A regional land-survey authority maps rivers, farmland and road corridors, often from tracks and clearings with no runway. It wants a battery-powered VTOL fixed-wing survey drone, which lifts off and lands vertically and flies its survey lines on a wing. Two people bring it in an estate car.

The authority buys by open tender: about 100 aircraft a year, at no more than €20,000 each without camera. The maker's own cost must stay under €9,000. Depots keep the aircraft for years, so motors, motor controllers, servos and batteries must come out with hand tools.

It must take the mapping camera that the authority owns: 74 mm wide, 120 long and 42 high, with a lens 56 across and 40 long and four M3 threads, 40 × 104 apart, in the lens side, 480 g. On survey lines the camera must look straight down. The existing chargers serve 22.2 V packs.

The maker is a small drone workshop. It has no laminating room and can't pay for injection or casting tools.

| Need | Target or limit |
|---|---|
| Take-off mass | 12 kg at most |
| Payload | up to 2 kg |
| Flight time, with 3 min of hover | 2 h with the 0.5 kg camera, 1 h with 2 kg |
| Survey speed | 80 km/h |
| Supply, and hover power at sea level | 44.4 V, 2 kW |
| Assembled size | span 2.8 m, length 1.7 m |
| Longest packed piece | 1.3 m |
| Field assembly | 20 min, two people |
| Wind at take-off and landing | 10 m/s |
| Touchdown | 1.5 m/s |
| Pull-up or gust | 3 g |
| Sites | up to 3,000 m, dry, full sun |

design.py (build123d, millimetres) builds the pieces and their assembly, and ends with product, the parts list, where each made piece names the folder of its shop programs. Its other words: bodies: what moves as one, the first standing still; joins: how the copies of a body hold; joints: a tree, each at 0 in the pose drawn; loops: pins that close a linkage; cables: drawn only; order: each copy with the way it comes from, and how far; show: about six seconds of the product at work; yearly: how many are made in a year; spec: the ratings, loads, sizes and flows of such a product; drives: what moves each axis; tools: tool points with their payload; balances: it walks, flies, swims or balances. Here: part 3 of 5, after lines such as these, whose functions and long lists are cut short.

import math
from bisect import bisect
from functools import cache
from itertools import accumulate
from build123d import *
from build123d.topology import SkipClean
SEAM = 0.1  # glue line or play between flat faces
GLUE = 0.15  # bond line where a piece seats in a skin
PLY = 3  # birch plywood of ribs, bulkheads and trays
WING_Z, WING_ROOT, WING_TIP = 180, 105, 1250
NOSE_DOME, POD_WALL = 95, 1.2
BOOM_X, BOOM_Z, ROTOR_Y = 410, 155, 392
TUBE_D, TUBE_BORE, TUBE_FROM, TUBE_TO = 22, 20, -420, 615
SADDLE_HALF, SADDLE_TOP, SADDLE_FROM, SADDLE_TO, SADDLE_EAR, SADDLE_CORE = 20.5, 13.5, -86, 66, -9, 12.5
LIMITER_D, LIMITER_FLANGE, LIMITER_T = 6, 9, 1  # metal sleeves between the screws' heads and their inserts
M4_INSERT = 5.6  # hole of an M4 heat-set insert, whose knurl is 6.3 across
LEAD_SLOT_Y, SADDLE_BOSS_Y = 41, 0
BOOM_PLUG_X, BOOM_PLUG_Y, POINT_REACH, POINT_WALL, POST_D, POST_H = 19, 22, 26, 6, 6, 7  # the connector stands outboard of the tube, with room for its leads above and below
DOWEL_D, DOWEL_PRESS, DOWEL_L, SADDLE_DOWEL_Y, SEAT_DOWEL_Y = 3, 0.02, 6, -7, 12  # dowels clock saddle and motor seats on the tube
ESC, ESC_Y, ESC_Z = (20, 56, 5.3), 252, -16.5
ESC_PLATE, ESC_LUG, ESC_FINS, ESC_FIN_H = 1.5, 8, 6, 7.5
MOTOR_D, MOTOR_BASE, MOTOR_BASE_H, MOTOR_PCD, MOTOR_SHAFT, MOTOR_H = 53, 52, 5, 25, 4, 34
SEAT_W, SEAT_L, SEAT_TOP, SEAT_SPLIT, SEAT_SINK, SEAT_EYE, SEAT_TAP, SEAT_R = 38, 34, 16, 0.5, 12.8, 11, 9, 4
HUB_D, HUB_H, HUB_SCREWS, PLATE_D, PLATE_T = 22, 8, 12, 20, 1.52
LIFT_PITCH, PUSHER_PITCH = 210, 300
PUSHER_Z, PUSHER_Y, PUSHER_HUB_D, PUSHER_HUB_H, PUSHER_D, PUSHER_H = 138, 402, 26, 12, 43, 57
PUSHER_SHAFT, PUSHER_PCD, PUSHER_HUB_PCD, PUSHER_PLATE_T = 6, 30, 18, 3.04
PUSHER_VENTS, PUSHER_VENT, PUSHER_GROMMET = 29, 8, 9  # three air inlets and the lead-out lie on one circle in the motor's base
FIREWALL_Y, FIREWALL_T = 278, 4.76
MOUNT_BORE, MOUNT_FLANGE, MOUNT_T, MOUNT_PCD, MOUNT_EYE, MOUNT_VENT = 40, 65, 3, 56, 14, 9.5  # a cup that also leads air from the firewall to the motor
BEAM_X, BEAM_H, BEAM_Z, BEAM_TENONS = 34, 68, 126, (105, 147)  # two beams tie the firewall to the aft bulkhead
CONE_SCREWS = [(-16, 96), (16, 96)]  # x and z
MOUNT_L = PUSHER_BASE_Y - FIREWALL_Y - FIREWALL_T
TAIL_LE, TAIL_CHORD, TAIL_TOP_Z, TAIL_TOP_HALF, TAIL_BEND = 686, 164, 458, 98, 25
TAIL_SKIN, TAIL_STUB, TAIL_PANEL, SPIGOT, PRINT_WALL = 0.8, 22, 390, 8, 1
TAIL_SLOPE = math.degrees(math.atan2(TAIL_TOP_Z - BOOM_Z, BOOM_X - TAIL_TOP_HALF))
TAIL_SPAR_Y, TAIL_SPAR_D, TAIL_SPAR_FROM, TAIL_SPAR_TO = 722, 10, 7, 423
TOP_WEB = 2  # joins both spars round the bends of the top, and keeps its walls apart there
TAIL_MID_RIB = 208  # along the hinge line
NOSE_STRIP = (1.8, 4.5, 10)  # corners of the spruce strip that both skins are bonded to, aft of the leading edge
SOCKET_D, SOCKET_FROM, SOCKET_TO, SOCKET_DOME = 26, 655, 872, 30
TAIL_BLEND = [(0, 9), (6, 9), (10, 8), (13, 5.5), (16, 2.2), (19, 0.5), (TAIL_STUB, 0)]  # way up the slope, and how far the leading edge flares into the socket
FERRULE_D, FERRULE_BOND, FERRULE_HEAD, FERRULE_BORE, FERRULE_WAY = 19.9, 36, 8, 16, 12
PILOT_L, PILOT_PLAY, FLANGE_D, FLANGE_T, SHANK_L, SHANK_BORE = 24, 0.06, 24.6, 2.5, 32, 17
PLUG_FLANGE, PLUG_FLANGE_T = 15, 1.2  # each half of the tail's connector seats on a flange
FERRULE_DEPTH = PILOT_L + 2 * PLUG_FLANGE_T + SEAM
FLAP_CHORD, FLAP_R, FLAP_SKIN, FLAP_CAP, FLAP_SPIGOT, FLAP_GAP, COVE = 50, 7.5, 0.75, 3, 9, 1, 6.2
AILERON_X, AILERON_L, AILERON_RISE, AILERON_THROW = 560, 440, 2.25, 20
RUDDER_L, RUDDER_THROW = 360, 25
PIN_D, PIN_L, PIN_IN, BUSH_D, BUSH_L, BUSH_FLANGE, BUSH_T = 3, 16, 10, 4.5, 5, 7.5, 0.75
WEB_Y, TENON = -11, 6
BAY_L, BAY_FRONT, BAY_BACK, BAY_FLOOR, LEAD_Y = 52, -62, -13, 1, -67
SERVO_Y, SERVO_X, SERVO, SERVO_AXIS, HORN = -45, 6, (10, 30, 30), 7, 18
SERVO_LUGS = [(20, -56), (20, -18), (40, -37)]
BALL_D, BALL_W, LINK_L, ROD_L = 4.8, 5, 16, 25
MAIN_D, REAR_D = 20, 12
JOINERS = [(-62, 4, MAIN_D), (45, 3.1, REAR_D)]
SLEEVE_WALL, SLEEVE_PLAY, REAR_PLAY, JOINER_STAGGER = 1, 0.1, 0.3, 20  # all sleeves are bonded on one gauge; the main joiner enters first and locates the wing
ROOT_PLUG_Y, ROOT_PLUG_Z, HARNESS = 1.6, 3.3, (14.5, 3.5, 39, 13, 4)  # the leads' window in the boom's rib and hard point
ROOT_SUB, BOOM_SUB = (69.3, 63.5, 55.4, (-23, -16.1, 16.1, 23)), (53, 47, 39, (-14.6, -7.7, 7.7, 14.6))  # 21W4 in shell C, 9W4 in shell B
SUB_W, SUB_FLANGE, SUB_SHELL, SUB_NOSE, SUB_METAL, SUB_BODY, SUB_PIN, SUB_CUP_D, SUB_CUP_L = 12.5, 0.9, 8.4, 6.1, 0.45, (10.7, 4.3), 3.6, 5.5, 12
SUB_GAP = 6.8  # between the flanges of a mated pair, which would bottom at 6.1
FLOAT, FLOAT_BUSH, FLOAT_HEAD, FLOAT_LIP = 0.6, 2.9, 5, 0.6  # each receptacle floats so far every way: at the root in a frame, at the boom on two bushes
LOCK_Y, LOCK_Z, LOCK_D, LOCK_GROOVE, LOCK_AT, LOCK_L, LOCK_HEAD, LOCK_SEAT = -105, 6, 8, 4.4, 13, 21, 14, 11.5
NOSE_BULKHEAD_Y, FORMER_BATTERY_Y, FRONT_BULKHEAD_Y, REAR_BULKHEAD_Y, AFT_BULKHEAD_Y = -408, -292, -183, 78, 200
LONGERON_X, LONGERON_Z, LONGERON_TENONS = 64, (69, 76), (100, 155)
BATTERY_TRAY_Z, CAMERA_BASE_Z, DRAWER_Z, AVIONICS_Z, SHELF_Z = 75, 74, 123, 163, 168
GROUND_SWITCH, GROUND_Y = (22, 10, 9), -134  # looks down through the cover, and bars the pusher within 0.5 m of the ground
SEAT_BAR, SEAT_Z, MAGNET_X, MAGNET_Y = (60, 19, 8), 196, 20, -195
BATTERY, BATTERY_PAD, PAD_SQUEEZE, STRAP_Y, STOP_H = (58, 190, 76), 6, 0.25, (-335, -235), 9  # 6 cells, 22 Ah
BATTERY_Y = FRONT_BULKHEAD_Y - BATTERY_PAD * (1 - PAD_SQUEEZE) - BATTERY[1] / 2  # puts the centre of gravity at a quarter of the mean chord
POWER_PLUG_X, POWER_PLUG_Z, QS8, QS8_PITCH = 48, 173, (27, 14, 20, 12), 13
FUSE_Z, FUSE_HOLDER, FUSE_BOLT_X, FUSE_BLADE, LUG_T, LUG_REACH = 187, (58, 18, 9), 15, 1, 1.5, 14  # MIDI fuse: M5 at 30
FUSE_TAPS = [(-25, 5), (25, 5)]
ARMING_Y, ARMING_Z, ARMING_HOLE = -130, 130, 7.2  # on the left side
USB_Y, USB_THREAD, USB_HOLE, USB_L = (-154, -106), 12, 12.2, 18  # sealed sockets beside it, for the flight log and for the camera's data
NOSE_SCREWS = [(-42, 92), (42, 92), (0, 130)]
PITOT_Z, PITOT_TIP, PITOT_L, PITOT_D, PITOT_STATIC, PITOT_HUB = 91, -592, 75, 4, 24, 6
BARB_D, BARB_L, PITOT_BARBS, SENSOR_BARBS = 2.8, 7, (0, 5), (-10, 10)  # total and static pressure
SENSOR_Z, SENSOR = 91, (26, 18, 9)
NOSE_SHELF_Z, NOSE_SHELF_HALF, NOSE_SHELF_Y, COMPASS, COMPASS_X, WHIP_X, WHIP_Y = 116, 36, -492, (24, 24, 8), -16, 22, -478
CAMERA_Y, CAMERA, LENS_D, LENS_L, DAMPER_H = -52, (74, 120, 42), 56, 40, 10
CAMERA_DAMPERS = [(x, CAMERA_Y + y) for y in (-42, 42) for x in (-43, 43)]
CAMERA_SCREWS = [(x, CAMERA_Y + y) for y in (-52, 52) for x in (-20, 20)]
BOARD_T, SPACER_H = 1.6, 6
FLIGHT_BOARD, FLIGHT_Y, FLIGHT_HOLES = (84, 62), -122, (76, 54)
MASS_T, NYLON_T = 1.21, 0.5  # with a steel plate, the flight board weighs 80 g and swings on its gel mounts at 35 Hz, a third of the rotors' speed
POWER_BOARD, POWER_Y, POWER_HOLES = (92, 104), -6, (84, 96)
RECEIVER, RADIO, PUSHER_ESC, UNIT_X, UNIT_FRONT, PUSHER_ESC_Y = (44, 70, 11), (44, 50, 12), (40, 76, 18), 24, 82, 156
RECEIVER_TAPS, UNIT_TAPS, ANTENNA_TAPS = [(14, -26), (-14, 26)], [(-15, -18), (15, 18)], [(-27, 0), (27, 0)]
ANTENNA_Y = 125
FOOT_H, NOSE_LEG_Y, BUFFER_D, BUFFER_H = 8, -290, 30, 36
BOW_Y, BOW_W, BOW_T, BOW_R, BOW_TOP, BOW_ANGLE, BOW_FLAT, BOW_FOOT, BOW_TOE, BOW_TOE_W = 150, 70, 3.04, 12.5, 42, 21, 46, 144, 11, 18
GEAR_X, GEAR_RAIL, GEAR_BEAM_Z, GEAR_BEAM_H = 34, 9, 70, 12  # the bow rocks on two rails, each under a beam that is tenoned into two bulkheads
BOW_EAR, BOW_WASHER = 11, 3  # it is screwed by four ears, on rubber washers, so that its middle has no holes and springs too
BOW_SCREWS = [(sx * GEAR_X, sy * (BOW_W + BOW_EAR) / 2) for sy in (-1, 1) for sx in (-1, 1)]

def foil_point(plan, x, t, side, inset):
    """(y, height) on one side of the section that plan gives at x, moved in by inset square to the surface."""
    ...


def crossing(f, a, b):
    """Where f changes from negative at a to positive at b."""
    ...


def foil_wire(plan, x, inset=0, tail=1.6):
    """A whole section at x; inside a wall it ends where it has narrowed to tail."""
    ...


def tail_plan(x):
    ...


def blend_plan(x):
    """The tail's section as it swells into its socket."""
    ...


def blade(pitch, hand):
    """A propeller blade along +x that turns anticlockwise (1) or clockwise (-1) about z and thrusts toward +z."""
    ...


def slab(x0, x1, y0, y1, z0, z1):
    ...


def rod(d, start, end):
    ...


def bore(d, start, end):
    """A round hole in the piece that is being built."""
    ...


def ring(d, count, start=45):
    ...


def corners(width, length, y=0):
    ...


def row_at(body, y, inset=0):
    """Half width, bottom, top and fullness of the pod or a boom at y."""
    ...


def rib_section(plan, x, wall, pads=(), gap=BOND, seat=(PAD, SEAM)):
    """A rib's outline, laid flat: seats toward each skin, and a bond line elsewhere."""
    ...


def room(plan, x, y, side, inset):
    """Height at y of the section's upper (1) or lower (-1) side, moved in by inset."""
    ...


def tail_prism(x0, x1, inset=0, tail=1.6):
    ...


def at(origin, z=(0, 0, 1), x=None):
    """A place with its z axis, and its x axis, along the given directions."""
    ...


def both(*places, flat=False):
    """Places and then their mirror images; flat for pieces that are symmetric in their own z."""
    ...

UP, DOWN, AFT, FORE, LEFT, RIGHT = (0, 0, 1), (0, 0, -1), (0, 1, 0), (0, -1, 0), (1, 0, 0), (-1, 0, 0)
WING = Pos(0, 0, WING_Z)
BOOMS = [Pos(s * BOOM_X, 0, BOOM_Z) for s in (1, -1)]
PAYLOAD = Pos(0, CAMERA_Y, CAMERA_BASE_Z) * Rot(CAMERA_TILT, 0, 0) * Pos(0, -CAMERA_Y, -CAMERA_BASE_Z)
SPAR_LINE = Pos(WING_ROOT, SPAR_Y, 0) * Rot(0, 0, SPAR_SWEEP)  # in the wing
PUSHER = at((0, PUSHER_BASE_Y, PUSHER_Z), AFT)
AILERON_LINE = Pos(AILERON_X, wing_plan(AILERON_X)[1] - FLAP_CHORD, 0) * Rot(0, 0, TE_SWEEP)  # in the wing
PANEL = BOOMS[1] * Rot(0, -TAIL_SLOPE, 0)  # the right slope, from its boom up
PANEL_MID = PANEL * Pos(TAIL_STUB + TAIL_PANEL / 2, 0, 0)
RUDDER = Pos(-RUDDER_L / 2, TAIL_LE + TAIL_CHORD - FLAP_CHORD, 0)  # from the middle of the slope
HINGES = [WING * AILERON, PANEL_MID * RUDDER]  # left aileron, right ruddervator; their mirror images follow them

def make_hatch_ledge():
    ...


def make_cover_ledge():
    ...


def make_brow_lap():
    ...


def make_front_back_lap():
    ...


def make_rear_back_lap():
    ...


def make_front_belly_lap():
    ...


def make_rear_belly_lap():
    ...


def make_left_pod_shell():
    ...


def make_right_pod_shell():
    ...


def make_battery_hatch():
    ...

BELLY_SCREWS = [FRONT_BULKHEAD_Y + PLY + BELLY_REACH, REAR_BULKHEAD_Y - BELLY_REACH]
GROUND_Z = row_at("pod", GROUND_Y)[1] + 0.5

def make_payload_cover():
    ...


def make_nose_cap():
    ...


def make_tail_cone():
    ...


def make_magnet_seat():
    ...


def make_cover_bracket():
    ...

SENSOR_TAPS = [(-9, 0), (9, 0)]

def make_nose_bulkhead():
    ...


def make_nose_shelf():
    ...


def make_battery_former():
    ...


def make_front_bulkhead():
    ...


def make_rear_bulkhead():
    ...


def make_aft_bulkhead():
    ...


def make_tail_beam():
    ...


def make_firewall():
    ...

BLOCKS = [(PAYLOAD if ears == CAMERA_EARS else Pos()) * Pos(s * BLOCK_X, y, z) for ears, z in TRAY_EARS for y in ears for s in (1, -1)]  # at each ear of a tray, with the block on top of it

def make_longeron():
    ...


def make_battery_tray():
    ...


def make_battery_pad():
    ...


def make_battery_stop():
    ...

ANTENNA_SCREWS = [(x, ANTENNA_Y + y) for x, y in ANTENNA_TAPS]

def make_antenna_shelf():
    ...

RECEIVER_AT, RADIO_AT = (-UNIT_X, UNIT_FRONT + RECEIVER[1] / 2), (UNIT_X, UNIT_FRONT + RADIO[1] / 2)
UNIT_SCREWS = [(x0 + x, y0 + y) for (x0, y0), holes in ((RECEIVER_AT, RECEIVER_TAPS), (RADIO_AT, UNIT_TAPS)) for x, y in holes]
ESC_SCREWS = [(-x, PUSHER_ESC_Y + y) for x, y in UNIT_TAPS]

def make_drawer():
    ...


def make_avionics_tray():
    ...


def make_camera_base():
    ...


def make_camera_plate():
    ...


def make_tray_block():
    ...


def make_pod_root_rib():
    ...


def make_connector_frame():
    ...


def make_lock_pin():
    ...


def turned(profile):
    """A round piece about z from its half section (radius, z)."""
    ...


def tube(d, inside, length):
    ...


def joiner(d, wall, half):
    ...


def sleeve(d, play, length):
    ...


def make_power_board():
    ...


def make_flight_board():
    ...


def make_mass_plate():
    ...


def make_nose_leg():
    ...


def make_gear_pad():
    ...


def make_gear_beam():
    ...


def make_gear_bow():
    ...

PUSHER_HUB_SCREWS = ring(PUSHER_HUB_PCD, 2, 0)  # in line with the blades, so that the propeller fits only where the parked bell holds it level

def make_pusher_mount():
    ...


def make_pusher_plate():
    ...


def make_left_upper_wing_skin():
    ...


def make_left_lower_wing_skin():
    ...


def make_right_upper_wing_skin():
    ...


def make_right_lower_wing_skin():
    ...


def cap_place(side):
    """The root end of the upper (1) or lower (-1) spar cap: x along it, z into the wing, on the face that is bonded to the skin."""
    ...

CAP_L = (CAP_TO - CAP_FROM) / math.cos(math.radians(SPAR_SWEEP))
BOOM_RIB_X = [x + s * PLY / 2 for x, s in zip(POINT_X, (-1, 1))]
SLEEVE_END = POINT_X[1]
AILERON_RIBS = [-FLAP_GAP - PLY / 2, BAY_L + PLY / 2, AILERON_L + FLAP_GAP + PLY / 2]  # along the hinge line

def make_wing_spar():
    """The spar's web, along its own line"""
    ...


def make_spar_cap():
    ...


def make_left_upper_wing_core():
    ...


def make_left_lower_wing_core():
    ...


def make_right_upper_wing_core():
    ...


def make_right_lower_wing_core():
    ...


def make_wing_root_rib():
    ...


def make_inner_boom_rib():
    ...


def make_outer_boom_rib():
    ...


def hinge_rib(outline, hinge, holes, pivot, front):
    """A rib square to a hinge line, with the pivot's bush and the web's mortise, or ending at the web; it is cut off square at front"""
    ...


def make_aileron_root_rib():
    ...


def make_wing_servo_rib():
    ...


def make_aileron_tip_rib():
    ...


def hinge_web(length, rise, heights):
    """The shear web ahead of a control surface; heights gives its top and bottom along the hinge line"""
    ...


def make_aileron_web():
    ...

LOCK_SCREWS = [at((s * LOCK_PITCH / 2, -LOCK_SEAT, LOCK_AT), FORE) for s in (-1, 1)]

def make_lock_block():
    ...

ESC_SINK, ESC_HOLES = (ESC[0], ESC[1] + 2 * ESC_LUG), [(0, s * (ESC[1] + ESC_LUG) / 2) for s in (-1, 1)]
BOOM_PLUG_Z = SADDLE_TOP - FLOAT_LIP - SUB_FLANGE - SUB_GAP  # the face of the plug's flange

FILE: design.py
def nose_strip_section():
    """The corners of the tail's nose strip, from the leading edge."""
    def height(aft):
        return foil_point(tail_plan, 0, crossing(lambda t: foil_point(tail_plan, 0, t, 1, TAIL_SKIN + GLUE)[0] - TAIL_LE - aft, 0.01, 0.5), 1, TAIL_SKIN + GLUE)[1]
    return [(aft, round(side * height(aft), 2)) for side in (-1, 1) for aft in NOSE_STRIP[::-side]]


NOSE_STRIP_L = TAIL_PANEL - 2 * (SPIGOT + 1)


def make_tail_nose_strip():
    with BuildPart() as strip:
        with BuildSketch(Plane.YZ):
            Polygon(*nose_strip_section(), align=None)
        extrude(amount=NOSE_STRIP_L / 2, both=True)
    return strip.part


def tail_section_rib(pivot):
    y = RUDDER.position.Y
    holes = [(TAIL_SPAR_Y, 0, TAIL_SPAR_D + 0.2), (y + LEAD_Y + 2, 0, 7), (y - 36, 0, 9), (TAIL_LE + 20, 0, 8)]
    return hinge_rib(rib_section(tail_plan, 0, TAIL_SKIN, gap=GLUE), (y, 0), holes, pivot, TAIL_LE + NOSE_STRIP[-1] + SEAM)


def make_tail_pivot_rib():
    return tail_section_rib(True)


def make_tail_rib():
    return tail_section_rib(False)


def make_ruddervator_web():
    return hinge_web(RUDDER_L, 0, lambda x, side: room(tail_plan, 0, RUDDER.position.Y + WEB_Y + PLY / 2, side, TAIL_SKIN + SEAM))


def make_tail_socket():
    r, spigot = SOCKET_D / 2, TAIL_STUB + SPIGOT
    with BuildPart() as socket:
        for wall, mode in ((0, Mode.ADD), (1.6, Mode.SUBTRACT)):
            start = SOCKET_FROM + (SHANK_L - 2) * bool(wall)
            with BuildSketch():
                with Locations((0, start)):
                    Rectangle(r - wall, SOCKET_TO - SOCKET_DOME - start, align=Align.MIN)
                with Locations((0, SOCKET_TO - SOCKET_DOME)):
                    Ellipse(r - wall, SOCKET_DOME - wall)
                split(bisect_by=Plane.YZ)
            revolve(axis=Axis.Y, mode=mode)
            if not wall:
                add([Solid.make_loft([foil_wire(blend_plan, x) for x, _ in TAIL_BLEND]), tail_prism(0, spigot, TAIL_SKIN + GLUE, 2.5)])
        add(tail_prism(0, spigot - 2, TAIL_SKIN + GLUE + PRINT_WALL, 3), mode=Mode.SUBTRACT)
        add(slab(TAIL_SPAR_FROM - 2, spigot - 1, TAIL_SPAR_Y - 6.5, TAIL_SPAR_Y + 6.5, -8, 8))  # joins the spar to both walls
        bore(TAIL_SPAR_D + 0.3, (TAIL_SPAR_FROM, TAIL_SPAR_Y, 0), (spigot, TAIL_SPAR_Y, 0))
        bore(FERRULE_D + 0.3, (0, SOCKET_FROM, 0), (0, SOCKET_FROM + SHANK_L, 0))
        bore(8, (spigot - 4, RUDDER.position.Y + LEAD_Y + 2, 0), (spigot, RUDDER.position.Y + LEAD_Y + 2, 0))
    return socket.part


def top_run(inset, start, end=0, tail=1.6):
    """The right half of the tail's top: up the slope from start, round the bend and level to end short of the middle."""
    corner = math.hypot(TAIL_TOP_Z - BOOM_Z, BOOM_X - TAIL_TOP_HALF)
    short = TAIL_BEND * math.tan(math.radians(TAIL_SLOPE / 2))
    bend = Solid.revolve(Face(foil_wire(tail_plan, corner - short, inset, tail)), TAIL_SLOPE, Axis((corner - short, 0, -TAIL_BEND), AFT))
    return [PANEL * tail_prism(start, corner - short, inset, tail), PANEL * bend, Pos(0, 0, TAIL_TOP_Z) * tail_prism(short - TAIL_TOP_HALF, -end, inset, tail)]


def make_tail_top():
    joint = TAIL_STUB + TAIL_PANEL
    with BuildPart() as top:
        add([*top_run(0, joint), PANEL * tail_prism(joint - SPIGOT, joint + 1, TAIL_SKIN + GLUE, 2.5)])
        add([*top_run(PRINT_WALL, joint + 2, 0.6), PANEL * tail_prism(joint - SPIGOT, joint + 3, TAIL_SKIN + GLUE + PRINT_WALL, 3)], mode=Mode.SUBTRACT)  # a rib stays in the middle
        add(PANEL * slab(joint - SPIGOT, TAIL_SPAR_TO + 1.5, TAIL_SPAR_Y - 6.5, TAIL_SPAR_Y + 6.5, -8, 8))
        web = slab(-BOOM_X, 0, TAIL_SPAR_Y - TOP_WEB / 2, TAIL_SPAR_Y + TOP_WEB / 2, BOOM_Z, TAIL_TOP_Z + TAIL_BEND)
        add([run & web for run in top_run(PRINT_WALL / 2, joint + 1)])
        add(PANEL * rod(TAIL_SPAR_D + 0.3, (0, TAIL_SPAR_Y, 0), (TAIL_SPAR_TO, TAIL_SPAR_Y, 0)), mode=Mode.SUBTRACT)
        mirror(about=Plane.YZ)
    return top.part

# ---------------------------------------------------------------- bought units

def stator(d, z0, z1, hub):
    """A wound stator of twelve teeth."""
    with BuildPart() as wound:
        add(turned([(hub / 2, z0), (d / 2 - 1, z0), (d / 2 - 1, z0 + 1.5), (d / 2, z0 + 1.5), (d / 2, z1 - 1.5), (d / 2 - 1, z1 - 1.5), (d / 2 - 1, z1), (hub / 2, z1)]))
        with PolarLocations(d * 0.42, 12, 15):
            Box(d * 0.3, 1.6, 3 * z1, mode=Mode.SUBTRACT)
    return wound.part


def magnet_ring(d, inside, z0, z1):
    """The bell's steel rim with its fourteen magnets."""
    with BuildPart() as rim:
        with BuildSketch(Plane.XY.offset(z0)):
            Circle(d / 2)
            with PolarLocations(inside / 2 + 0.5, 14):
                Rectangle(3, 2, mode=Mode.SUBTRACT)
            Circle(inside / 2, mode=Mode.SUBTRACT)
        extrude(amount=z1 - z0)
    return rim.part


def motor_base(d, height, pcd, thread, tower, seat, width, vents, vent, lead_out):
    with BuildPart() as base:
        add(turned([(seat / 2, 0), (d / 2 - 1, 0), (d / 2, 1), (d / 2, height), (9, height), (9, tower), (seat / 2, tower),
                    (seat / 2, tower - width), (seat / 2 - 1, tower - width), (seat / 2 - 1, width + 1.5), (seat / 2, width + 1.5)]))
        with Locations(ring(pcd, 4)):
            Hole(thread / 2, height)
        with Locations(vents):
            Hole(vent / 2, height)  # cooling air
        add(lead_out)  # of the three phases
    return base.part


def make_lift_motor_base():
    return motor_base(MOTOR_BASE, MOTOR_BASE_H, MOTOR_PCD, 3, 20, 9, 4, ring(MOTOR_BASE - 12, 2, 0), 7, slab(-5.5, 5.5, SEAT_L / 2 + 3, SEAT_L / 2 + 6, -4.5, 1))


def make_lift_motor_windings():
    return stator(46, MOTOR_BASE_H + 0.8, 19, 18)


def make_lift_motor_rim():
    return magnet_ring(MOTOR_D, 46.6, MOTOR_BASE_H + 0.5, 16)


def make_lift_motor_bell():
    r, shaft = MOTOR_D / 2, MOTOR_SHAFT / 2
    with BuildPart() as bell:
        add(turned([(0, 0.5), (shaft + 1, 0.5), (shaft + 1, 1.4), (shaft - 0.02, 1.4), (shaft - 0.02, 20.1), (3, 20.1), (3, 20.6), (r - 5, 20.6), (r - 2.5, 19), (r - 2.5, 16), (r, 16), (r, 19.5), (r - 3.5, 22.5),
                    (HUB_D / 2, 24), (HUB_D / 2 - 1.5, 26), (HUB_D / 2 - 1.5, MOTOR_H), (shaft, MOTOR_H), (shaft, MOTOR_H + 4.5), (shaft - 0.5, MOTOR_H + 5), (0, MOTOR_H + 5)]))
        with Locations([(x, y, 22) for x, y in ring(34, 6, 0)]):
            Hole(4.5, 4)
        for x, y in ring(HUB_SCREWS, 2, 0):
            bore(3, (x, y, MOTOR_H), (x, y, MOTOR_H - 8))
    return bell.part


def make_pusher_motor_base():
    (x, y), *vents = ring(PUSHER_VENTS, 4, 90)
    return motor_base(PUSHER_D - 1, 7, PUSHER_PCD, 4, 50, 13, 5, vents, PUSHER_VENT, rod(PUSHER_GROMMET, (x, y, -4.5), (x, y, 1)))


def make_pusher_motor_windings():
    return stator(35, 8, 49, 18)


def make_pusher_motor_rim():
    return magnet_ring(PUSHER_D, 35.6, 7.5, 47)


def make_pusher_motor_bell():
    r, shaft, hub, end = PUSHER_D / 2, PUSHER_SHAFT / 2, PUSHER_HUB_D / 2, PUSHER_H + 8
    with BuildPart() as bell:
        add(turned([(0, 0.5), (shaft + 1, 0.5), (shaft + 1, 1.4), (shaft - 0.02, 1.4), (shaft - 0.02, 50.1), (4, 50.1), (4, 51), (r - 4, 51), (r - 2, 49.5), (r - 2, 47), (r, 47), (r, 51), (r - 2, 53.5),
                    (hub, 54.5), (hub, PUSHER_H), (shaft, PUSHER_H), (shaft, end - 0.5), (shaft - 0.5, end), (0, end)]))
        with Locations([(x, y, 52.5) for x, y in ring(32.5, 8, 0)]):
            Hole(3, 3)
        for x, y in PUSHER_HUB_SCREWS:
            bore(3, (x, y, PUSHER_H), (x, y, PUSHER_H - 6.5))
    return bell.part


def propeller(pitch, hand, hub, height, holes):
    with BuildPart() as prop:
        Cylinder(hub / 2, height, rotation=(0, 0, 90))
        with PolarLocations(0, 2):
            add(blade(pitch, hand))
        for x, y, d in holes:
            with Locations((x, y)):
                Hole(d / 2, height)
    return prop.part


LIFT_HOLES = [(0, 0, MOTOR_SHAFT + 0.1), (-HUB_SCREWS / 2, 0, 3.2), (HUB_SCREWS / 2, 0, 3.2)]


def make_clockwise_propeller():
    return propeller(LIFT_PITCH, -1, HUB_D, HUB_H, LIFT_HOLES)


def make_anticlockwise_propeller():
    return propeller(LIFT_PITCH, 1, HUB_D, HUB_H, LIFT_HOLES)  # one diagonal has the other hand, or the rotors' torques would not cancel


def make_pusher_propeller():
    return propeller(PUSHER_PITCH, -1, PUSHER_HUB_D, PUSHER_HUB_H, [(0, 0, PUSHER_SHAFT + 0.1), *((x, y, 3.2) for x, y in PUSHER_HUB_SCREWS)])


def make_boom_tube():
    with BuildPart() as boom:
        add(at((0, TUBE_FROM, 0), AFT) * tube(TUBE_D, TUBE_BORE, TUBE_TO - TUBE_FROM))
        with BuildSketch():
            with Locations((0, LEAD_SLOT_Y)):
                SlotOverall(16, 5, rotation=90)  # way in for the tail servo's lead, cut by the tube's supplier
        extrude(amount=-TUBE_D, mode=Mode.SUBTRACT)
        with BuildSketch():
            with Locations([(0, y) for y in (SEAT_DOWEL_Y - ROTOR_Y, SADDLE_DOWEL_Y, ROTOR_Y - SEAT_DOWEL_Y)]):
                Circle(DOWEL_D / 2 + 0.02)  # drilled by the supplier in one set-up
        extrude(amount=TUBE_D, mode=Mode.SUBTRACT)
    return boom.part


def unit(size, taps=(), fins=0):
    """A cased electronic unit on z = 0, with M3 holes in its base and cooling fins on top."""
    with BuildPart() as case:
        Box(*size, align=(Align.CENTER, Align.CENTER, Align.MIN))
        fillet(case.edges().filter_by(Axis.Z), 2)
        if fins:
            with Locations((0, 0, size[2])):
                with GridLocations(size[0] / (fins + 1), 0, fins, 1):
                    Box(size[0] / (2 * fins + 2), size[1], size[2] * 0.6, mode=Mode.SUBTRACT)
        for x, y in taps:
            bore(3, (x, y, 0), (x, y, 5))
    return case.part


CAMERA_TAPS = [(x, y - CAMERA_Y) for x, y in CAMERA_SCREWS]


def make_lift_controller():
    with BuildPart() as controller:
        with Locations((0, 0, ESC_Z)):
            Box(*ESC, align=(Align.CENTER, Align.CENTER, Align.MIN))
        with BuildSketch(Plane.XY.offset(ESC_Z)):
            RectangleRounded(*ESC_SINK, 2)
            with Locations(ESC_HOLES):
                Circle(1.2, mode=Mode.SUBTRACT)
        extrude(amount=-ESC_PLATE)
        with BuildSketch(Plane.XZ):
            with Locations((0, ESC_Z - ESC_PLATE)):
                with GridLocations((ESC[0] - 2) / (ESC_FINS - 1), 0, ESC_FINS, 1):
                    Rectangle(1, ESC_FIN_H, align=(Align.CENTER, Align.MAX))
                Ellipse(ESC[0] / 2 + 0.5, ESC_FIN_H, mode=Mode.INTERSECT)
        extrude(amount=ESC[1] / 2, both=True)
    return controller.part


def make_pitot_tube():
    """A pitot-static probe: its mouth leads to the first barb, and four side holes lead through its jacket to the second."""
    r, hub, end = PITOT_D / 2, PITOT_L + PITOT_HUB / 2, PITOT_L + PITOT_HUB
    with BuildPart() as probe:
        add(turned([(0, 0), (r / 2, 0), (r - 0.3, 1.2), (r, 3), (r, PITOT_L), (0, PITOT_L)]))
        with BuildSketch(Plane.XY.offset(PITOT_L)):
            with Locations((PITOT_BARBS[1] / 2, 0)):
                SlotCenterToCenter(PITOT_BARBS[1], 7)
        extrude(amount=PITOT_HUB)
        add([rod(BARB_D, (x, 0, end), (x, 0, end + BARB_L)) for x in PITOT_BARBS])
        add(Pos(0, 0, PITOT_STATIC - 1) * tube(3, 2, hub + 2 - PITOT_STATIC), mode=Mode.SUBTRACT)
        for x, y in ring(2.4, 4):
            bore(0.8, (x, y, PITOT_STATIC), (2 * x, 2 * y, PITOT_STATIC))
        bore(0.8, (1.2, 0, hub), (PITOT_BARBS[1], 0, hub))
        for x, start in zip(PITOT_BARBS, (0, hub - 1)):
            bore(1.2, (x, 0, start), (x, 0, end + BARB_L))
    return probe.part


def make_airspeed_sensor():
    with BuildPart() as sensor:
        add(unit(SENSOR, SENSOR_TAPS))
        add([rod(BARB_D, (x, 0, SENSOR[2]), (x, 0, SENSOR[2] + BARB_L)) for x in SENSOR_BARBS])
        for x in SENSOR_BARBS:
            bore(1.2, (x, 0, SENSOR[2]), (x, 0, SENSOR[2] + BARB_L))
    return sensor.part


def make_satellite_antenna():
    with BuildPart() as antenna:
        Cylinder(32, 6, align=(Align.CENTER, Align.CENTER, Align.MIN))
        for side, top in ((36, 11), (25, 15)):
            Box(side, side, top, align=(Align.CENTER, Align.CENTER, Align.MIN))
        for x, y in ANTENNA_TAPS:
            bore(3, (x, y, 0), (x, y, 5))
    return antenna.part


def make_link_antenna():
    return turned([(0, -9), (3.175, -9), (3.175, 0), (5, 0), (5, 14), (4, 16), (3.5, 48), (2, 50), (0, 50)])


def make_camera():
    with BuildPart() as camera:
        add(unit(CAMERA, CAMERA_TAPS))
        add(turned([(0, 0), (LENS_D / 2, 0), (LENS_D / 2, 12 - LENS_L), (LENS_D / 2 - 2, 10 - LENS_L), (LENS_D / 2 - 2, -LENS_L), (LENS_D / 2 - 5, -LENS_L), (14, 5 - LENS_L), (0, 3 - LENS_L)]))
    return camera.part


def make_battery():
    with BuildPart() as pack:
        Box(*BATTERY, align=(Align.CENTER, Align.CENTER, Align.MIN))
        fillet(pack.edges().filter_by(Axis.Y), 4)
    return pack.part


def make_fuse_holder():
    with BuildPart() as holder:
        add(unit(FUSE_HOLDER))
        with Locations((0, 0, FUSE_HOLDER[2])):
            Box(18, 13, 8, mode=Mode.SUBTRACT)
        with Locations((-FUSE_BOLT_X, 0), (FUSE_BOLT_X, 0)):
            Hole(2.5)
        for x, y in FUSE_TAPS:
            bore(3, (x, y, 0), (x, y, 7))
    return holder.part


def make_fuse():
    with BuildPart() as fuse:
        with BuildSketch():
            RectangleRounded(41, 12, 2)
            with Locations((-FUSE_BOLT_X, 0), (FUSE_BOLT_X, 0)):
                Circle(2.65, mode=Mode.SUBTRACT)
        extrude(amount=FUSE_BLADE)
        with Locations((0, 0, FUSE_BLADE / 2)):
            Box(16, 12, 8)
    return fuse.part


def make_fuse_lug():
    with BuildPart() as lug:
        with BuildSketch():
            SlotCenterPoint((0, -LUG_REACH / 2), (0, 0), 10)
            Circle(2.65, mode=Mode.SUBTRACT)
        extrude(amount=LUG_T)
        add(rod(8, (0, -LUG_REACH, 0), (0, -LUG_REACH, 9)))
    return lug.part


def make_battery_strap():
    width, height = 2 * BATTERY[0] + 1, BATTERY[2] + PLY
    with BuildPart() as strap:
        with BuildSketch(Plane.XZ):
            with Locations((0, height / 2)):
                Rectangle(width + 2.4, height + 2.4)
                Rectangle(width, height, mode=Mode.SUBTRACT)
        extrude(amount=10, both=True)
        for top, radius in ((height, 4), (height + 1.2, 5.2)):
            fillet([e for e in strap.edges().filter_by(Axis.Y) if abs(e.center().Z - top) < 0.01 and abs(e.center().X) > BATTERY[0]], radius)
    return strap.part


def keyed(width, height):
    """A plug's section, with two corners cut off so that it fits one way."""
    with BuildSketch() as section:
        Rectangle(width, height)
        chamfer(section.vertices().group_by(Axis.Y)[-1], height / 4)
    return section.sketch


def plug(width, height, body, tongue):
    with BuildPart() as piece:
        Box(width, height, body, align=(Align.CENTER, Align.CENTER, Align.MIN))
        extrude(keyed(width - 3, height - 3), amount=-tongue)
        chamfer(piece.edges().group_by(Axis.Z)[0], 1.2)
    return piece.part


def receptacle(width, height, body, tongue):
    with BuildPart() as piece:
        Box(width, height, body + 2, align=(Align.CENTER, Align.CENTER, Align.MAX))
        extrude(keyed(width - 2.9, height - 2.9), amount=-tongue - 0.3, mode=Mode.SUBTRACT)
    return piece.part


def d_section(length, width):
    with BuildSketch() as section:
        Trapezoid(length, width, 80)
        fillet(section.vertices(), 2.4)
    return section.sketch


def d_sub(size, pins, hole=3.05):
    """A mixed D-sub plug (pins) or receptacle; the face of its flange lies on z = 0 and it mates toward +z. Its signal contacts are left out"""
    flange, pitch, shell, contacts = size
    with BuildPart() as half:
        with BuildSketch():
            RectangleRounded(flange, SUB_W, 1)
            with Locations((-pitch / 2, 0), (pitch / 2, 0)):
                Circle(hole / 2, mode=Mode.SUBTRACT)
        extrude(amount=-SUB_FLANGE)
        extrude(d_section(shell + 2 * SUB_METAL, SUB_BODY[0]), amount=-SUB_FLANGE - SUB_BODY[1])
        add([rod(SUB_CUP_D, (x, 0, 0), (x, 0, -SUB_FLANGE - SUB_CUP_L)) for x in contacts])
        if pins:
            extrude(d_section(shell + 2 * SUB_METAL, SUB_SHELL + 2 * SUB_METAL), amount=SUB_NOSE)
            extrude(d_section(shell, SUB_SHELL), amount=SUB_NOSE, mode=Mode.SUBTRACT)
            add([Pos(x, 0, -0.5) * dowel(SUB_PIN, SUB_NOSE, 0.5) for x in contacts])
        else:
            extrude(d_section(shell - SUB_METAL, SUB_SHELL - SUB_METAL), amount=SUB_NOSE)
            chamfer(half.edges().group_by(Axis.Z)[-1], 0.7)
            for x in contacts:
                bore(SUB_PIN + SEAM, (x, 0, 0), (x, 0, SUB_NOSE))
    return half.part


FLOAT_H = SUB_FLANGE + SEAM + 2 * FLOAT_LIP


def make_float_bush():
    r, head = FLOAT_BUSH / 2, FLOAT_HEAD / 2
    return turned([(1.15, 0), (head, 0), (head, FLOAT_LIP), (r, FLOAT_LIP), (r, FLOAT_H - FLOAT_LIP), (head, FLOAT_H - FLOAT_LIP), (head, FLOAT_H), (1.15, FLOAT_H)])


def make_data_socket():
    r, behind = USB_THREAD / 2, -POD_WALL - GLUE
    with BuildPart() as socket:
        add(turned([(0, -USB_L), (r, -USB_L), (r, behind - 3), (r + 2, behind - 3), (r + 2, behind), (r, behind), (r, 5), (0, 5)]))
        with BuildSketch(Plane.XY.offset(5)):
            SlotOverall(8.4, 2.6)  # USB Type-C
        extrude(amount=-6.2, mode=Mode.SUBTRACT)
    return socket.part


def make_socket_cap():
    r = USB_THREAD / 2
    return turned([(0, 5), (r, 5), (r, 2.6), (r + 1.2, 2.6), (r + 1.2, 5.5), (r, 6.5), (0, 6.5)])


def stepped_pin(play):
    """Three concentric contacts, which mate at any angle, from the tip back to z = 0."""
    return [(0, -9 - play), *((r + play, -z - play * bool(z)) for r, zs in ((1.2, (9, 6)), (2.3, (6, 3)), (3.4, (3, 0))) for z in zs)]


def make_tail_plug():
    r = FERRULE_WAY / 2 - 0.05
    return turned([*stepped_pin(0), (PLUG_FLANGE / 2, 0), (PLUG_FLANGE / 2, PLUG_FLANGE_T), (r, PLUG_FLANGE_T), (r, 12), (0, 12)])


def make_tail_receptacle():
    r = FERRULE_WAY / 2 - 0.05
    return turned([*stepped_pin(0.05), (PLUG_FLANGE / 2, 0), (PLUG_FLANGE / 2, -PLUG_FLANGE_T), (r, -PLUG_FLANGE_T), (r, -14), (0, -14)])


def make_arming_button():
    return turned([(0, -14), (4.75, -14), (4.75, -POD_WALL - GLUE), (3.5, -POD_WALL - GLUE), (3.5, 3), (2, 3), (2, 5.5), (0, 5.5)])


def make_servo_case():
    front = SERVO_Y - SERVO_AXIS
    with BuildPart() as case:
        add(slab(SERVO_X, SERVO_X + SERVO[2], front, front + SERVO[1], -SERVO[0] / 2, SERVO[0] / 2))
        fillet(case.edges().filter_by(Axis.X), 1.5)
        with BuildSketch():
            for x, y in SERVO_LUGS:
                with Locations((x, y)):
                    RectangleRounded(*((9.5, 6) if x > SERVO_X + SERVO[2] else (6, 9)), 2.9)
                    Circle(1.2, mode=Mode.SUBTRACT)
        extrude(amount=BAY_FLOOR, both=True)
        bore(5.1, (SERVO_X, SERVO_Y, 0), (SERVO_X + 5, SERVO_Y, 0))
    return case.part


def make_servo_arm():
    with BuildPart() as arm:
        with BuildSketch(Plane.XY.offset(1)):
            Circle(4)
            with Locations((0, -HORN / 2)):
                SlotCenterToCenter(HORN, 5.5, rotation=90)
            with Locations((0, -HORN)):
                Circle(1.1, mode=Mode.SUBTRACT)
        extrude(amount=FLAP_CAP - 1)
        add([rod(7, (0, 0, 1), (0, 0, SERVO_X - 0.1)), rod(5, (0, 0, 1), (0, 0, SERVO_X + 4.9)), rod(4.5, (0, 0, 0.3), (0, 0, 1))])
    return arm.part


def make_link_ball():
    with BuildPart() as ball:
        Sphere(BALL_D / 2)
        Cylinder(1.6, BALL_W)
        Hole(1.05)
    return ball.part


def make_link_eye():
    with BuildPart() as eye:
        Cylinder(3.7, 2.6)
        add(slab(-1.8, 1.8, 0, 7, -1.3, 1.3))
        add(rod(4.4, (0, 6, 0), (0, LINK_L, 0)))
        Sphere(BALL_D / 2 + 0.03, mode=Mode.SUBTRACT)
        bore(2, (0, LINK_L - 7.5, 0), (0, LINK_L, 0))
    return eye.part


def make_pivot_bush():
    r = PIN_D / 2 + 0.03
    return turned([(r, BUSH_T - BUSH_L), (BUSH_D / 2 - 0.3, BUSH_T - BUSH_L), (BUSH_D / 2, BUSH_T - BUSH_L + 0.5), (BUSH_D / 2, 0), (BUSH_FLANGE / 2, 0), (BUSH_FLANGE / 2, BUSH_T), (r, BUSH_T)])


def bearing(d, outside, width):
    return tube(outside, d, width)


def make_damper():
    return turned([(1.5, 0), (4.5, 0), (4.5, 1), (3.8, DAMPER_H / 2), (4.5, DAMPER_H - 1), (4.5, DAMPER_H), (1.5, DAMPER_H), (1.5, DAMPER_H - 4), (0, DAMPER_H - 4), (0, 4), (1.5, 4)])


def make_nose_buffer():
    with BuildPart() as buffer:
        with BuildSketch(Plane.XZ):
            with BuildLine():
                Polyline((BUFFER_D / 2, -2), (BUFFER_D / 2, 0), (2, 0), (2, 8), (0, 8), (0, -BUFFER_H), (3, -BUFFER_H))
                Bezier((3, -BUFFER_H), (BUFFER_D / 3, 5 - BUFFER_H), (BUFFER_D / 2, -2))
            make_face()
        revolve(axis=Axis.Z)
    return buffer.part


def make_boom_limiter():
    r, top = LIMITER_D / 2, SADDLE_TOP - SADDLE_EAR
    return turned([(2.15, -LIMITER_T), (LIMITER_FLANGE / 2, -LIMITER_T), (LIMITER_FLANGE / 2, 0), (r, 0), (r, top - 0.3), (r - 0.3, top), (2.15, top)])


def make_rubber_foot():
    return turned([(1.65, 0), (7.5, 0), (6.4, 1 - FOOT_H), (5.4, -FOOT_H), (3.4, -FOOT_H), (3.4, -2.2), (1.65, -2.2)])


# ---------------------------------------------------------------- standard fasteners

CAP_HEADS = {2: (3.8, 1.5), 3: (5.5, 2.5), 4: (7, 3)}  # ISO 4762: head diameter, key
NUTS = {2: (4, 1.6), 3: (5.5, 2.4), 6.35: (7.9, 1.8), 7: (10, 2), 12: (14, 2.4)}  # across flats, height


def keyed_screw(profile, top, key, depth):
    with BuildPart() as screw:
        add(turned(profile))
        with BuildSketch(Plane.XY.offset(top)):
            RegularPolygon(key / 2, 6, major_radius=False)
        extrude(amount=-depth, mode=Mode.SUBTRACT)
    return screw.part


def shank(d, length):
    return [(0, -length), (0.38 * d, -length), (d / 2, 0.12 * d - length), (d / 2, 0)]


@cache
def cap_screw(d, length):
    head, key = CAP_HEADS[d]
    return keyed_screw([*shank(d, length), (head / 2, 0), (head / 2, 0.9 * d), (head / 2 - 0.08 * d, d), (0, d)], d, key, 0.55 * d)


@cache
def button_screw(d, length):
    return keyed_screw([*shank(d, length), (0.95 * d, 0), (0.95 * d, 0.08 * d), (0.87 * d, 0.22 * d), (0.42 * d, 0.55 * d), (0, 0.55 * d)], 0.55 * d, d / 2 + 0.5, 0.33 * d)


def set_screw(d, length):
    return keyed_screw([*shank(d, length), (0, 0)], 0, d / 2, 0.6 * d)


def hexagon_bolt(d, length):
    with BuildPart() as bolt:
        add(turned([*shank(d, length), (0, 0)]))
        with BuildSketch():
            RegularPolygon(0.8 * d, 6, major_radius=False)
        extrude(amount=0.7 * d)
    return bolt.part


@cache
def tapping_screw():
    with BuildPart() as screw:
        add(turned([(0, -6.5), (0.2, -6.5), (1.1, -4.74), (1.1, 0), (2.1, 0), (2.1, 1.06), (1.4, 1.83), (0, 1.83)]))
        with Locations((0, 0, 1.83)):
            Box(2.2, 0.5, 2, mode=Mode.SUBTRACT)
            Box(0.5, 2.2, 2, mode=Mode.SUBTRACT)
    return screw.part


@cache
def nut(d, collar=0):
    flats, height = NUTS[d]
    with BuildPart() as piece:
        with BuildSketch():
            RegularPolygon(flats / 2, 6, major_radius=False)
        extrude(amount=height)
        if collar:
            Cylinder(0.45 * flats, height + collar, align=(Align.CENTER, Align.CENTER, Align.MIN))
        Hole(d / 2)
    return piece.part


@cache
def insert(d, length):
    """A heat-set insert, drawn to the hole that its knurl melts into."""
    r = {3: 4, 4: M4_INSERT}[d] / 2
    return turned([(d / 2, 0), (r, 0), (r, -length), (d / 2, -length)])


@cache
def dowel(d, length, edge=0.3):
    return turned([(0, 0), (d / 2 - edge, 0), (d / 2, edge), (d / 2, length - edge), (d / 2 - edge, length), (0, length)])


# ---------------------------------------------------------------- where the copies go

def placed(piece, places):
    return [place * piece for place in places]


def across(y, thickness=PLY):
    """A bulkhead with its front face at y."""
    return at((0, y + thickness / 2, 0), FORE)


def along(x):
    """A rib or longeron with its middle at x."""
    return at((x, 0, 0), LEFT)


def level(z):
    """A tray with its underside at z."""
    return Pos(0, 0, z + PLY / 2)


def pattern(points, z, way=UP):
    return [at((x, y, z), way) for x, y in points]


def each(frames, *places):
    return [frame * place for frame in frames for place in places]


def wings(*places, flat=False):
    return both(*each([WING], *places), flat=flat)


def surfaces(*places, flat=False):
    """The same places at all four control surfaces, from the root end of each hinge line."""
    return both(*each(HINGES, *places), flat=flat)


def pivots(inside):
    """Both ends of each hinge line, so far inside the control surface and facing its middle."""
    return both(*(hinge * at((x, 0, 0), way) for hinge, length in zip(HINGES, FLAP_LENGTHS) for x, way in ((inside, LEFT), (length - inside, RIGHT))))


FLAP_LENGTHS = (AILERON_L, RUDDER_L)
TURNED_OVER = Rot(0, 180, 0)
MAGNETS = [(x, MAGNET_Y, SEAT_Z) for x in (-MAGNET_X, MAGNET_X)]
BELLY = [row_at("pod", y)[1] for y in BELLY_SCREWS]
BRACKET_Z = [z + POD_WALL + 0.25 for z in BELLY]
TRAY_TOP = AVIONICS_Z + PLY
POWER_Z, GEL_Z, CAMERA_PLATE_Z = AVIONICS_Z - SPACER_H, AVIONICS_Z - DAMPER_H, CAMERA_BASE_Z + PLY + DAMPER_H
FLIGHT_Z = GEL_Z - MASS_T - NYLON_T
POWER_POSTS, FLIGHT_POSTS = corners(*POWER_HOLES, POWER_Y), corners(*FLIGHT_HOLES, FLIGHT_Y)
FEET = [(s * BOW_FOOT, BOW_Y) for s in (1, -1)]
BOW_POSTS = [(x, BOW_Y + y) for x, y in BOW_SCREWS]
POWER_PLUGS = [at((s * POWER_PLUG_X, FRONT_BULKHEAD_Y, POWER_PLUG_Z), FORE) for s in (1, -1)]
BATTERY_X = BATTERY[0] / 2 + 0.25
FUSE = at((0, FRONT_BULKHEAD_Y + PLY, FUSE_Z), AFT)
FUSE_LUGS = [FUSE * Pos(s * FUSE_BOLT_X, 0, FUSE_HOLDER[2] + FUSE_BLADE) for s in (1, -1)]
ARMING = at((row_at("pod", ARMING_Y)[0], ARMING_Y, ARMING_Z), LEFT)
WHIP = at((WHIP_X, WHIP_Y, NOSE_SHELF_Z), DOWN)
PITOT, AIR_DATA = at((0, PITOT_TIP, PITOT_Z), AFT), at((0, NOSE_BULKHEAD_Y, SENSOR_Z), FORE)
USB_PORTS = [at((row_at("pod", y)[0], y, ARMING_Z), LEFT) for y in USB_Y]
HUB = PUSHER * Pos(0, 0, PUSHER_H)
LOCK = at((WING_ROOT, LOCK_Y, LOCK_Z), LEFT)
ROOT_JOINT = at((WING_ROOT + SEAM / 2, ROOT_PLUG_Y, ROOT_PLUG_Z), LEFT)
ROOT_HALVES = [ROOT_JOINT, ROOT_JOINT * TURNED_OVER]  # in the pod, in the wing
BOOM_PLUG = BOOMS[0] * at((BOOM_PLUG_X, BOOM_PLUG_Y, BOOM_PLUG_Z), UP, AFT)
COUPLING = at((0, TUBE_TO, 0), AFT)
TAIL_PLUG = COUPLING * Pos(0, 0, FERRULE_HEAD - FERRULE_DEPTH + PLUG_FLANGE_T)
BALL_X = FLAP_CAP + BALL_W / 2
BALLS = [at((BALL_X, y, -HORN), LEFT) for y in (SERVO_Y, 0)]  # on the servo's arm, on the horn
TAIL_RIBS = [PANEL_MID * along(x - RUDDER_L / 2) for x in (AILERON_RIBS[0], RUDDER_L - AILERON_RIBS[0], AILERON_RIBS[1], TAIL_MID_RIB)]
JOINER_HALF, SLEEVE_L = SLEEVE_END - 0.5, SLEEVE_END - WING_ROOT - SEAM

if __name__ == "__main__":
    assembly = Compound(children=[
        make_left_pod_shell(),  # Left pod shell-1
        make_right_pod_shell(),  # Right pod shell-1
        make_battery_hatch(),  # Battery hatch-1
        make_payload_cover(),  # Payload cover-1
        make_nose_cap(),  # Nose cap-1
        make_tail_cone(),  # Tail cone-1
        make_hatch_ledge(),  # Hatch ledge-1
        make_cover_ledge(),  # Cover ledge-1
        make_brow_lap(),  # Brow lap-1
        make_front_back_lap(),  # Front back lap-1
        make_rear_back_lap(),  # Rear back lap-1
        make_front_belly_lap(),  # Front belly lap-1
        make_rear_belly_lap(),  # Rear belly lap-1
        PITOT * make_pitot_tube(),  # Pitot tube-1
        across(NOSE_BULKHEAD_Y) * make_nose_bulkhead(),  # Nose bulkhead-1
        across(FORMER_BATTERY_Y) * make_battery_former(),  # Battery former-1
        across(FRONT_BULKHEAD_Y) * make_front_bulkhead(),  # Front bulkhead-1
        across(REAR_BULKHEAD_Y) * make_rear_bulkhead(),  # Rear bulkhead-1
        across(AFT_BULKHEAD_Y) * make_aft_bulkhead(),  # Aft bulkhead-1
        across(FIREWALL_Y, FIREWALL_T) * make_firewall(),  # Firewall-1
        *placed(make_longeron(), both(along(LONGERON_X + PLY / 2), flat=True)),  # Longeron
        *placed(make_tail_beam(), both(along(BEAM_X), flat=True)),  # Tail beam
        *placed(make_pod_root_rib(), wings(along(WING_ROOT - PLY / 2), flat=True)),  # Pod root rib
        level(BATTERY_TRAY_Z) * make_battery_tray(),  # Battery tray-1
        level(SHELF_Z) * make_antenna_shelf(),  # Antenna shelf-1
        level(NOSE_SHELF_Z) * make_nose_shelf(),  # Nose shelf-1
        level(DRAWER_Z) * make_drawer(),  # Drawer-1
        level(AVIONICS_Z) * make_avionics_tray(),  # Avionics tray-1
        PAYLOAD * level(CAMERA_BASE_Z) * make_camera_base(),  # Camera base-1
        PAYLOAD * level(CAMERA_PLATE_Z) * make_camera_plate(),  # Camera plate-1
        *placed(make_tray_block(), [ear * Pos(0, 0, PLY) * Rot(0, 0, -90 if ear.position.X > 0 else 90) for ear in BLOCKS]),  # Tray block
        *placed(insert(3, 5.7), each(BLOCKS, at((0, 0, PLY), DOWN))),  # Tray insert
        *placed(cap_screw(3, 8), each(BLOCKS, at((0, 0, 0), DOWN))),  # Tray screw
        Pos(0, MAGNET_Y, SEAT_Z) * make_magnet_seat(),  # Magnet seat-1
        *placed(dowel(10, 3, 0.2), [at(p, DOWN) for p in MAGNETS]),  # Seat magnet
        *placed(dowel(10, 3, 0.2), [Pos(x, y, z + SEAM) for x, y, z in MAGNETS]),  # Hatch magnet
        *placed(make_cover_bracket(), [Pos(0, y, z) * Rot(0, 0, turn) for y, z, turn in zip((FRONT_BULKHEAD_Y + PLY, REAR_BULKHEAD_Y), BRACKET_Z, (0, 180))]),  # Cover bracket
        *placed(insert(3, 5.7), [at((0, y, z), DOWN) for y, z in zip(BELLY_SCREWS, BRACKET_Z)]),  # Cover insert
        *placed(button_screw(3, 8), [at((0, y, z), DOWN) for y, z in zip(BELLY_SCREWS, BELLY)]),  # Cover screw
        *placed(insert(3, 5.7), [at((x, NOSE_BULKHEAD_Y, z), AFT) for x, z in NOSE_SCREWS]),  # Nose insert
        *placed(cap_screw(3, 8), [at((x, NOSE_BULKHEAD_Y + PLY, z), AFT) for x, z in NOSE_SCREWS]),  # Nose screw
        *placed(cap_screw(3, 10), [at((x, FIREWALL_Y + FIREWALL_T + 5, z), AFT) for x, z in CONE_SCREWS]),  # Cone screw
        WING * at((-WING_ROOT, *JOINERS[0][:2]), LEFT) * sleeve(MAIN_D, SLEEVE_PLAY, 2 * WING_ROOT),  # Main pod sleeve-1
        WING * at((-WING_ROOT, *JOINERS[1][:2]), LEFT) * sleeve(REAR_D, SLEEVE_PLAY, 2 * WING_ROOT),  # Rear pod sleeve-1
        WING * at((0, *JOINERS[0][:2]), LEFT) * joiner(MAIN_D, 1.5, JOINER_HALF),  # Main joiner-1
        WING * at((0, *JOINERS[1][:2]), LEFT) * joiner(REAR_D, 1, JOINER_HALF - JOINER_STAGGER),  # Rear joiner-1
        *placed(make_lock_pin(), wings(LOCK)),  # Lock pin
        *placed(d_sub(ROOT_SUB, False), wings(ROOT_HALVES[0] * Pos(0, 0, -SUB_GAP / 2))),  # Wing receptacle
        *placed(make_connector_frame(), wings(*each(ROOT_HALVES, Pos(0, 0, -PLY - SEAM / 2)))),  # Connector frame

        make_nose_leg(),  # Nose leg-1
        at((0, NOSE_LEG_Y, BUFFER_H), DOWN) * insert(4, 8),  # Nose leg insert-1
        Pos(0, NOSE_LEG_Y, BUFFER_H) * make_nose_buffer(),  # Nose buffer-1
        *placed(make_gear_beam(), both(along(GEAR_X), flat=True)),  # Gear beam
        make_gear_pad(),  # Gear pad-1
        Pos(0, BOW_Y, BOW_TOP) * make_gear_bow(),  # Gear bow-1
        *placed(insert(3, 5.7), pattern(BOW_POSTS, BOW_TOP, DOWN)),  # Gear insert
        *placed(tube(9, 3.2, BOW_WASHER), pattern(BOW_POSTS, BOW_TOP - BOW_T, DOWN)),  # Bow washer
        *placed(button_screw(3, 12), pattern(BOW_POSTS, BOW_TOP - BOW_T - BOW_WASHER, DOWN)),  # Bow screw
        *placed(make_rubber_foot(), pattern(FEET, FOOT_H)),  # Rubber foot
        *placed(cap_screw(3, 10), pattern(FEET, FOOT_H - 2.2, DOWN)),  # Foot screw
        *placed(nut(3, 1.6), pattern(FEET, FOOT_H + BOW_T)),  # Foot nut

        across(FRONT_BULKHEAD_Y - BATTERY_PAD, BATTERY_PAD) * Pos(0, 90) * make_battery_pad(),  # Battery pad-1
        Pos(0, NOSE_BULKHEAD_Y + PLY, BATTERY_TRAY_Z + PLY) * make_battery_stop(),  # Battery stop-1

        *placed(make_battery(), both(Pos(BATTERY_X, BATTERY_Y, BATTERY_TRAY_Z + PLY))),  # Battery
        *placed(make_battery_strap(), [Pos(0, y, BATTERY_TRAY_Z) for y in STRAP_Y]),  # Battery strap
        *placed(receptacle(*QS8), POWER_PLUGS),  # Battery receptacle
        *placed(plug(*QS8), POWER_PLUGS),  # Battery plug
        FUSE * make_fuse_holder(),  # Fuse holder-1
        *placed(cap_screw(3, 8), each([FUSE], *pattern(FUSE_TAPS, -PLY, DOWN))),  # Fuse holder screw
        FUSE * Pos(0, 0, FUSE_HOLDER[2]) * make_fuse(),  # Fuse-1
        *placed(make_fuse_lug(), FUSE_LUGS),  # Fuse lug
        *placed(hexagon_bolt(5, 10), each(FUSE_LUGS, Pos(0, 0, LUG_T))),  # Fuse bolt
        ARMING * make_arming_button(),  # Arming button-1
        ARMING * nut(7),  # Button nut-1
        *placed(make_data_socket(), USB_PORTS),  # Data socket
        *placed(nut(USB_THREAD), USB_PORTS),  # Socket nut
        *placed(make_socket_cap(), USB_PORTS),  # Socket cap
        Pos(0, GROUND_Y, GROUND_Z) * unit(GROUND_SWITCH),  # Ground switch-1
        AIR_DATA * make_airspeed_sensor(),  # Airspeed sensor-1
        *placed(cap_screw(3, 6), each([AIR_DATA], *pattern(SENSOR_TAPS, -PLY, DOWN))),  # Sensor screw
        at((COMPASS_X, WHIP_Y, NOSE_SHELF_Z), DOWN) * unit(COMPASS),  # Compass-1
        Pos(0, POWER_Y, POWER_Z) * TURNED_OVER * make_power_board(),  # Power board-1
        *placed(tube(6, 3.2, SPACER_H), pattern(POWER_POSTS, POWER_Z)),  # Spacer
        *placed(cap_screw(3, 16), pattern(POWER_POSTS, POWER_Z - BOARD_T, DOWN)),  # Power board screw
        *placed(nut(3, 1.6), pattern(POWER_POSTS, TRAY_TOP)),  # Power board nut
        Pos(0, FLIGHT_Y, FLIGHT_Z) * TURNED_OVER * make_flight_board(),  # Flight board-1
        Pos(0, FLIGHT_Y, GEL_Z - MASS_T / 2) * make_mass_plate(),  # Mass plate-1
        *placed(tube(7, 3.2, NYLON_T), pattern(FLIGHT_POSTS, FLIGHT_Z)),  # Board washer
        *placed(make_damper(), pattern(FLIGHT_POSTS, GEL_Z)),  # Gel mount
        *placed(make_damper(), each([PAYLOAD], *pattern(CAMERA_DAMPERS, CAMERA_BASE_Z + PLY))),  # Damper
        *placed(cap_screw(3, 6), [*pattern(FLIGHT_POSTS, TRAY_TOP), *each([PAYLOAD], *pattern(CAMERA_DAMPERS, CAMERA_BASE_Z, DOWN), *pattern(CAMERA_DAMPERS, CAMERA_PLATE_Z + PLY))]),  # Damper screw
        *placed(cap_screw(3, 6), pattern(FLIGHT_POSTS, FLIGHT_Z - BOARD_T, DOWN)),  # Flight board screw
        Pos(*RECEIVER_AT, DRAWER_Z + PLY) * unit(RECEIVER, RECEIVER_TAPS),  # Satellite receiver-1
        Pos(*RADIO_AT, DRAWER_Z + PLY) * unit(RADIO, UNIT_TAPS, 6),  # Data radio-1
        Pos(0, PUSHER_ESC_Y, DRAWER_Z) * TURNED_OVER * unit(PUSHER_ESC, UNIT_TAPS, 7),  # Pusher controller-1
        *placed(cap_screw(3, 6), [*pattern(UNIT_SCREWS, DRAWER_Z, DOWN), *pattern(ESC_SCREWS, DRAWER_Z + PLY)]),  # Unit screw
        Pos(0, ANTENNA_Y, SHELF_Z + PLY) * make_satellite_antenna(),  # Satellite antenna-1
        *placed(cap_screw(3, 6), pattern(ANTENNA_SCREWS, SHELF_Z, DOWN)),  # Antenna screw
        WHIP * make_link_antenna(),  # Link antenna-1
        Pos(WHIP_X, WHIP_Y, NOSE_SHELF_Z + PLY) * nut(6.35),  # Antenna nut-1
        PAYLOAD * Pos(0, CAMERA_Y, CAMERA_PLATE_Z + PLY) * make_camera(),  # Camera-1
        *placed(cap_screw(3, 6), each([PAYLOAD], *pattern(CAMERA_SCREWS, CAMERA_PLATE_Z, DOWN))),  # Camera screw

        PUSHER * make_pusher_mount(),  # Pusher mount-1
        *placed(cap_screw(3, 8), each([PUSHER], *pattern(ring(MOUNT_PCD, 4), MOUNT_T - MOUNT_L))),  # Mount screw
        *placed(button_screw(4, 8), each([PUSHER], *pattern(ring(PUSHER_PCD, 4), -MOUNT_T, DOWN))),  # Pusher screw
        PUSHER * make_pusher_motor_base(),  # Pusher motor base-1
        PUSHER * make_pusher_motor_windings(),  # Pusher motor windings-1
        *placed(bearing(PUSHER_SHAFT, 13, 5), each([PUSHER], Pos(0, 0, 1.5), Pos(0, 0, 45))),  # Pusher motor bearing
        PUSHER * make_pusher_motor_rim(),  # Pusher motor rim-1
        PUSHER * make_pusher_motor_bell(),  # Pusher motor bell-1
        HUB * Pos(0, 0, PUSHER_HUB_H / 2) * Rot(180, 0, 0) * make_pusher_propeller(),  # Pusher propeller-1
        HUB * Pos(0, 0, PUSHER_HUB_H + PUSHER_PLATE_T / 2) * make_pusher_plate(),  # Pusher plate-1
        *placed(button_screw(3, 20), each([HUB], *pattern(PUSHER_HUB_SCREWS, PUSHER_HUB_H + PUSHER_PLATE_T))),  # Pusher hub screw

        WING * make_left_upper_wing_skin(),  # Left upper wing skin-1
        WING * make_left_lower_wing_skin(),  # Left lower wing skin-1
        WING * make_right_upper_wing_skin(),  # Right upper wing skin-1
        WING * make_right_lower_wing_skin(),  # Right lower wing skin-1
        WING * make_left_upper_wing_core(),  # Left upper wing core-1
        WING * make_left_lower_wing_core(),  # Left lower wing core-1
        WING * make_right_upper_wing_core(),  # Right upper wing core-1
        WING * make_right_lower_wing_core(),  # Right lower wing core-1
        *placed(make_wing_root_rib(), wings(along(WING_ROOT + SEAM + PLY / 2), flat=True)),  # Wing root rib
        *placed(make_inner_boom_rib(), wings(along(BOOM_RIB_X[0]), flat=True)),  # Inner boom rib
        *placed(make_outer_boom_rib(), wings(along(BOOM_RIB_X[1]), flat=True)),  # Outer boom rib
        *placed(make_aileron_root_rib(), wings(AILERON_LINE * along(AILERON_RIBS[0]), flat=True)),  # Aileron root rib
        *placed(make_wing_servo_rib(), wings(AILERON_LINE * along(AILERON_RIBS[1]), flat=True)),  # Wing servo rib
        *placed(make_aileron_tip_rib(), wings(AILERON_LINE * along(AILERON_RIBS[2]), flat=True)),  # Aileron tip rib
        *placed(make_aileron_web(), wings(AILERON_LINE * at((0, WEB_Y, 0), FORE), flat=True)),  # Aileron web
        *placed(make_wing_spar(), wings(SPAR_LINE * at((0, 0, 0), FORE), flat=True)),  # Wing spar
        *placed(make_spar_cap(), wings(cap_place(-1) * Pos(CAP_L / 2, 0), cap_place(1) * Pos(CAP_L / 2, 0))),  # Spar cap
        *placed(sleeve(MAIN_D, SLEEVE_PLAY, SLEEVE_L), wings(at((WING_ROOT + SEAM, *JOINERS[0][:2]), LEFT))),  # Main wing sleeve
        *placed(sleeve(REAR_D, REAR_PLAY, SLEEVE_L - JOINER_STAGGER), wings(at((WING_ROOT + SEAM, *JOINERS[1][:2]), LEFT))),  # Rear wing sleeve
        *placed(make_lock_block(), wings(LOCK)),  # Lock block
        *placed(insert(4, 6), wings(*each([LOCK], *LOCK_SCREWS))),  # Lock insert
        *placed(cap_screw(4, 20), wings(*each([LOCK], *LOCK_SCREWS))),  # Lock screw
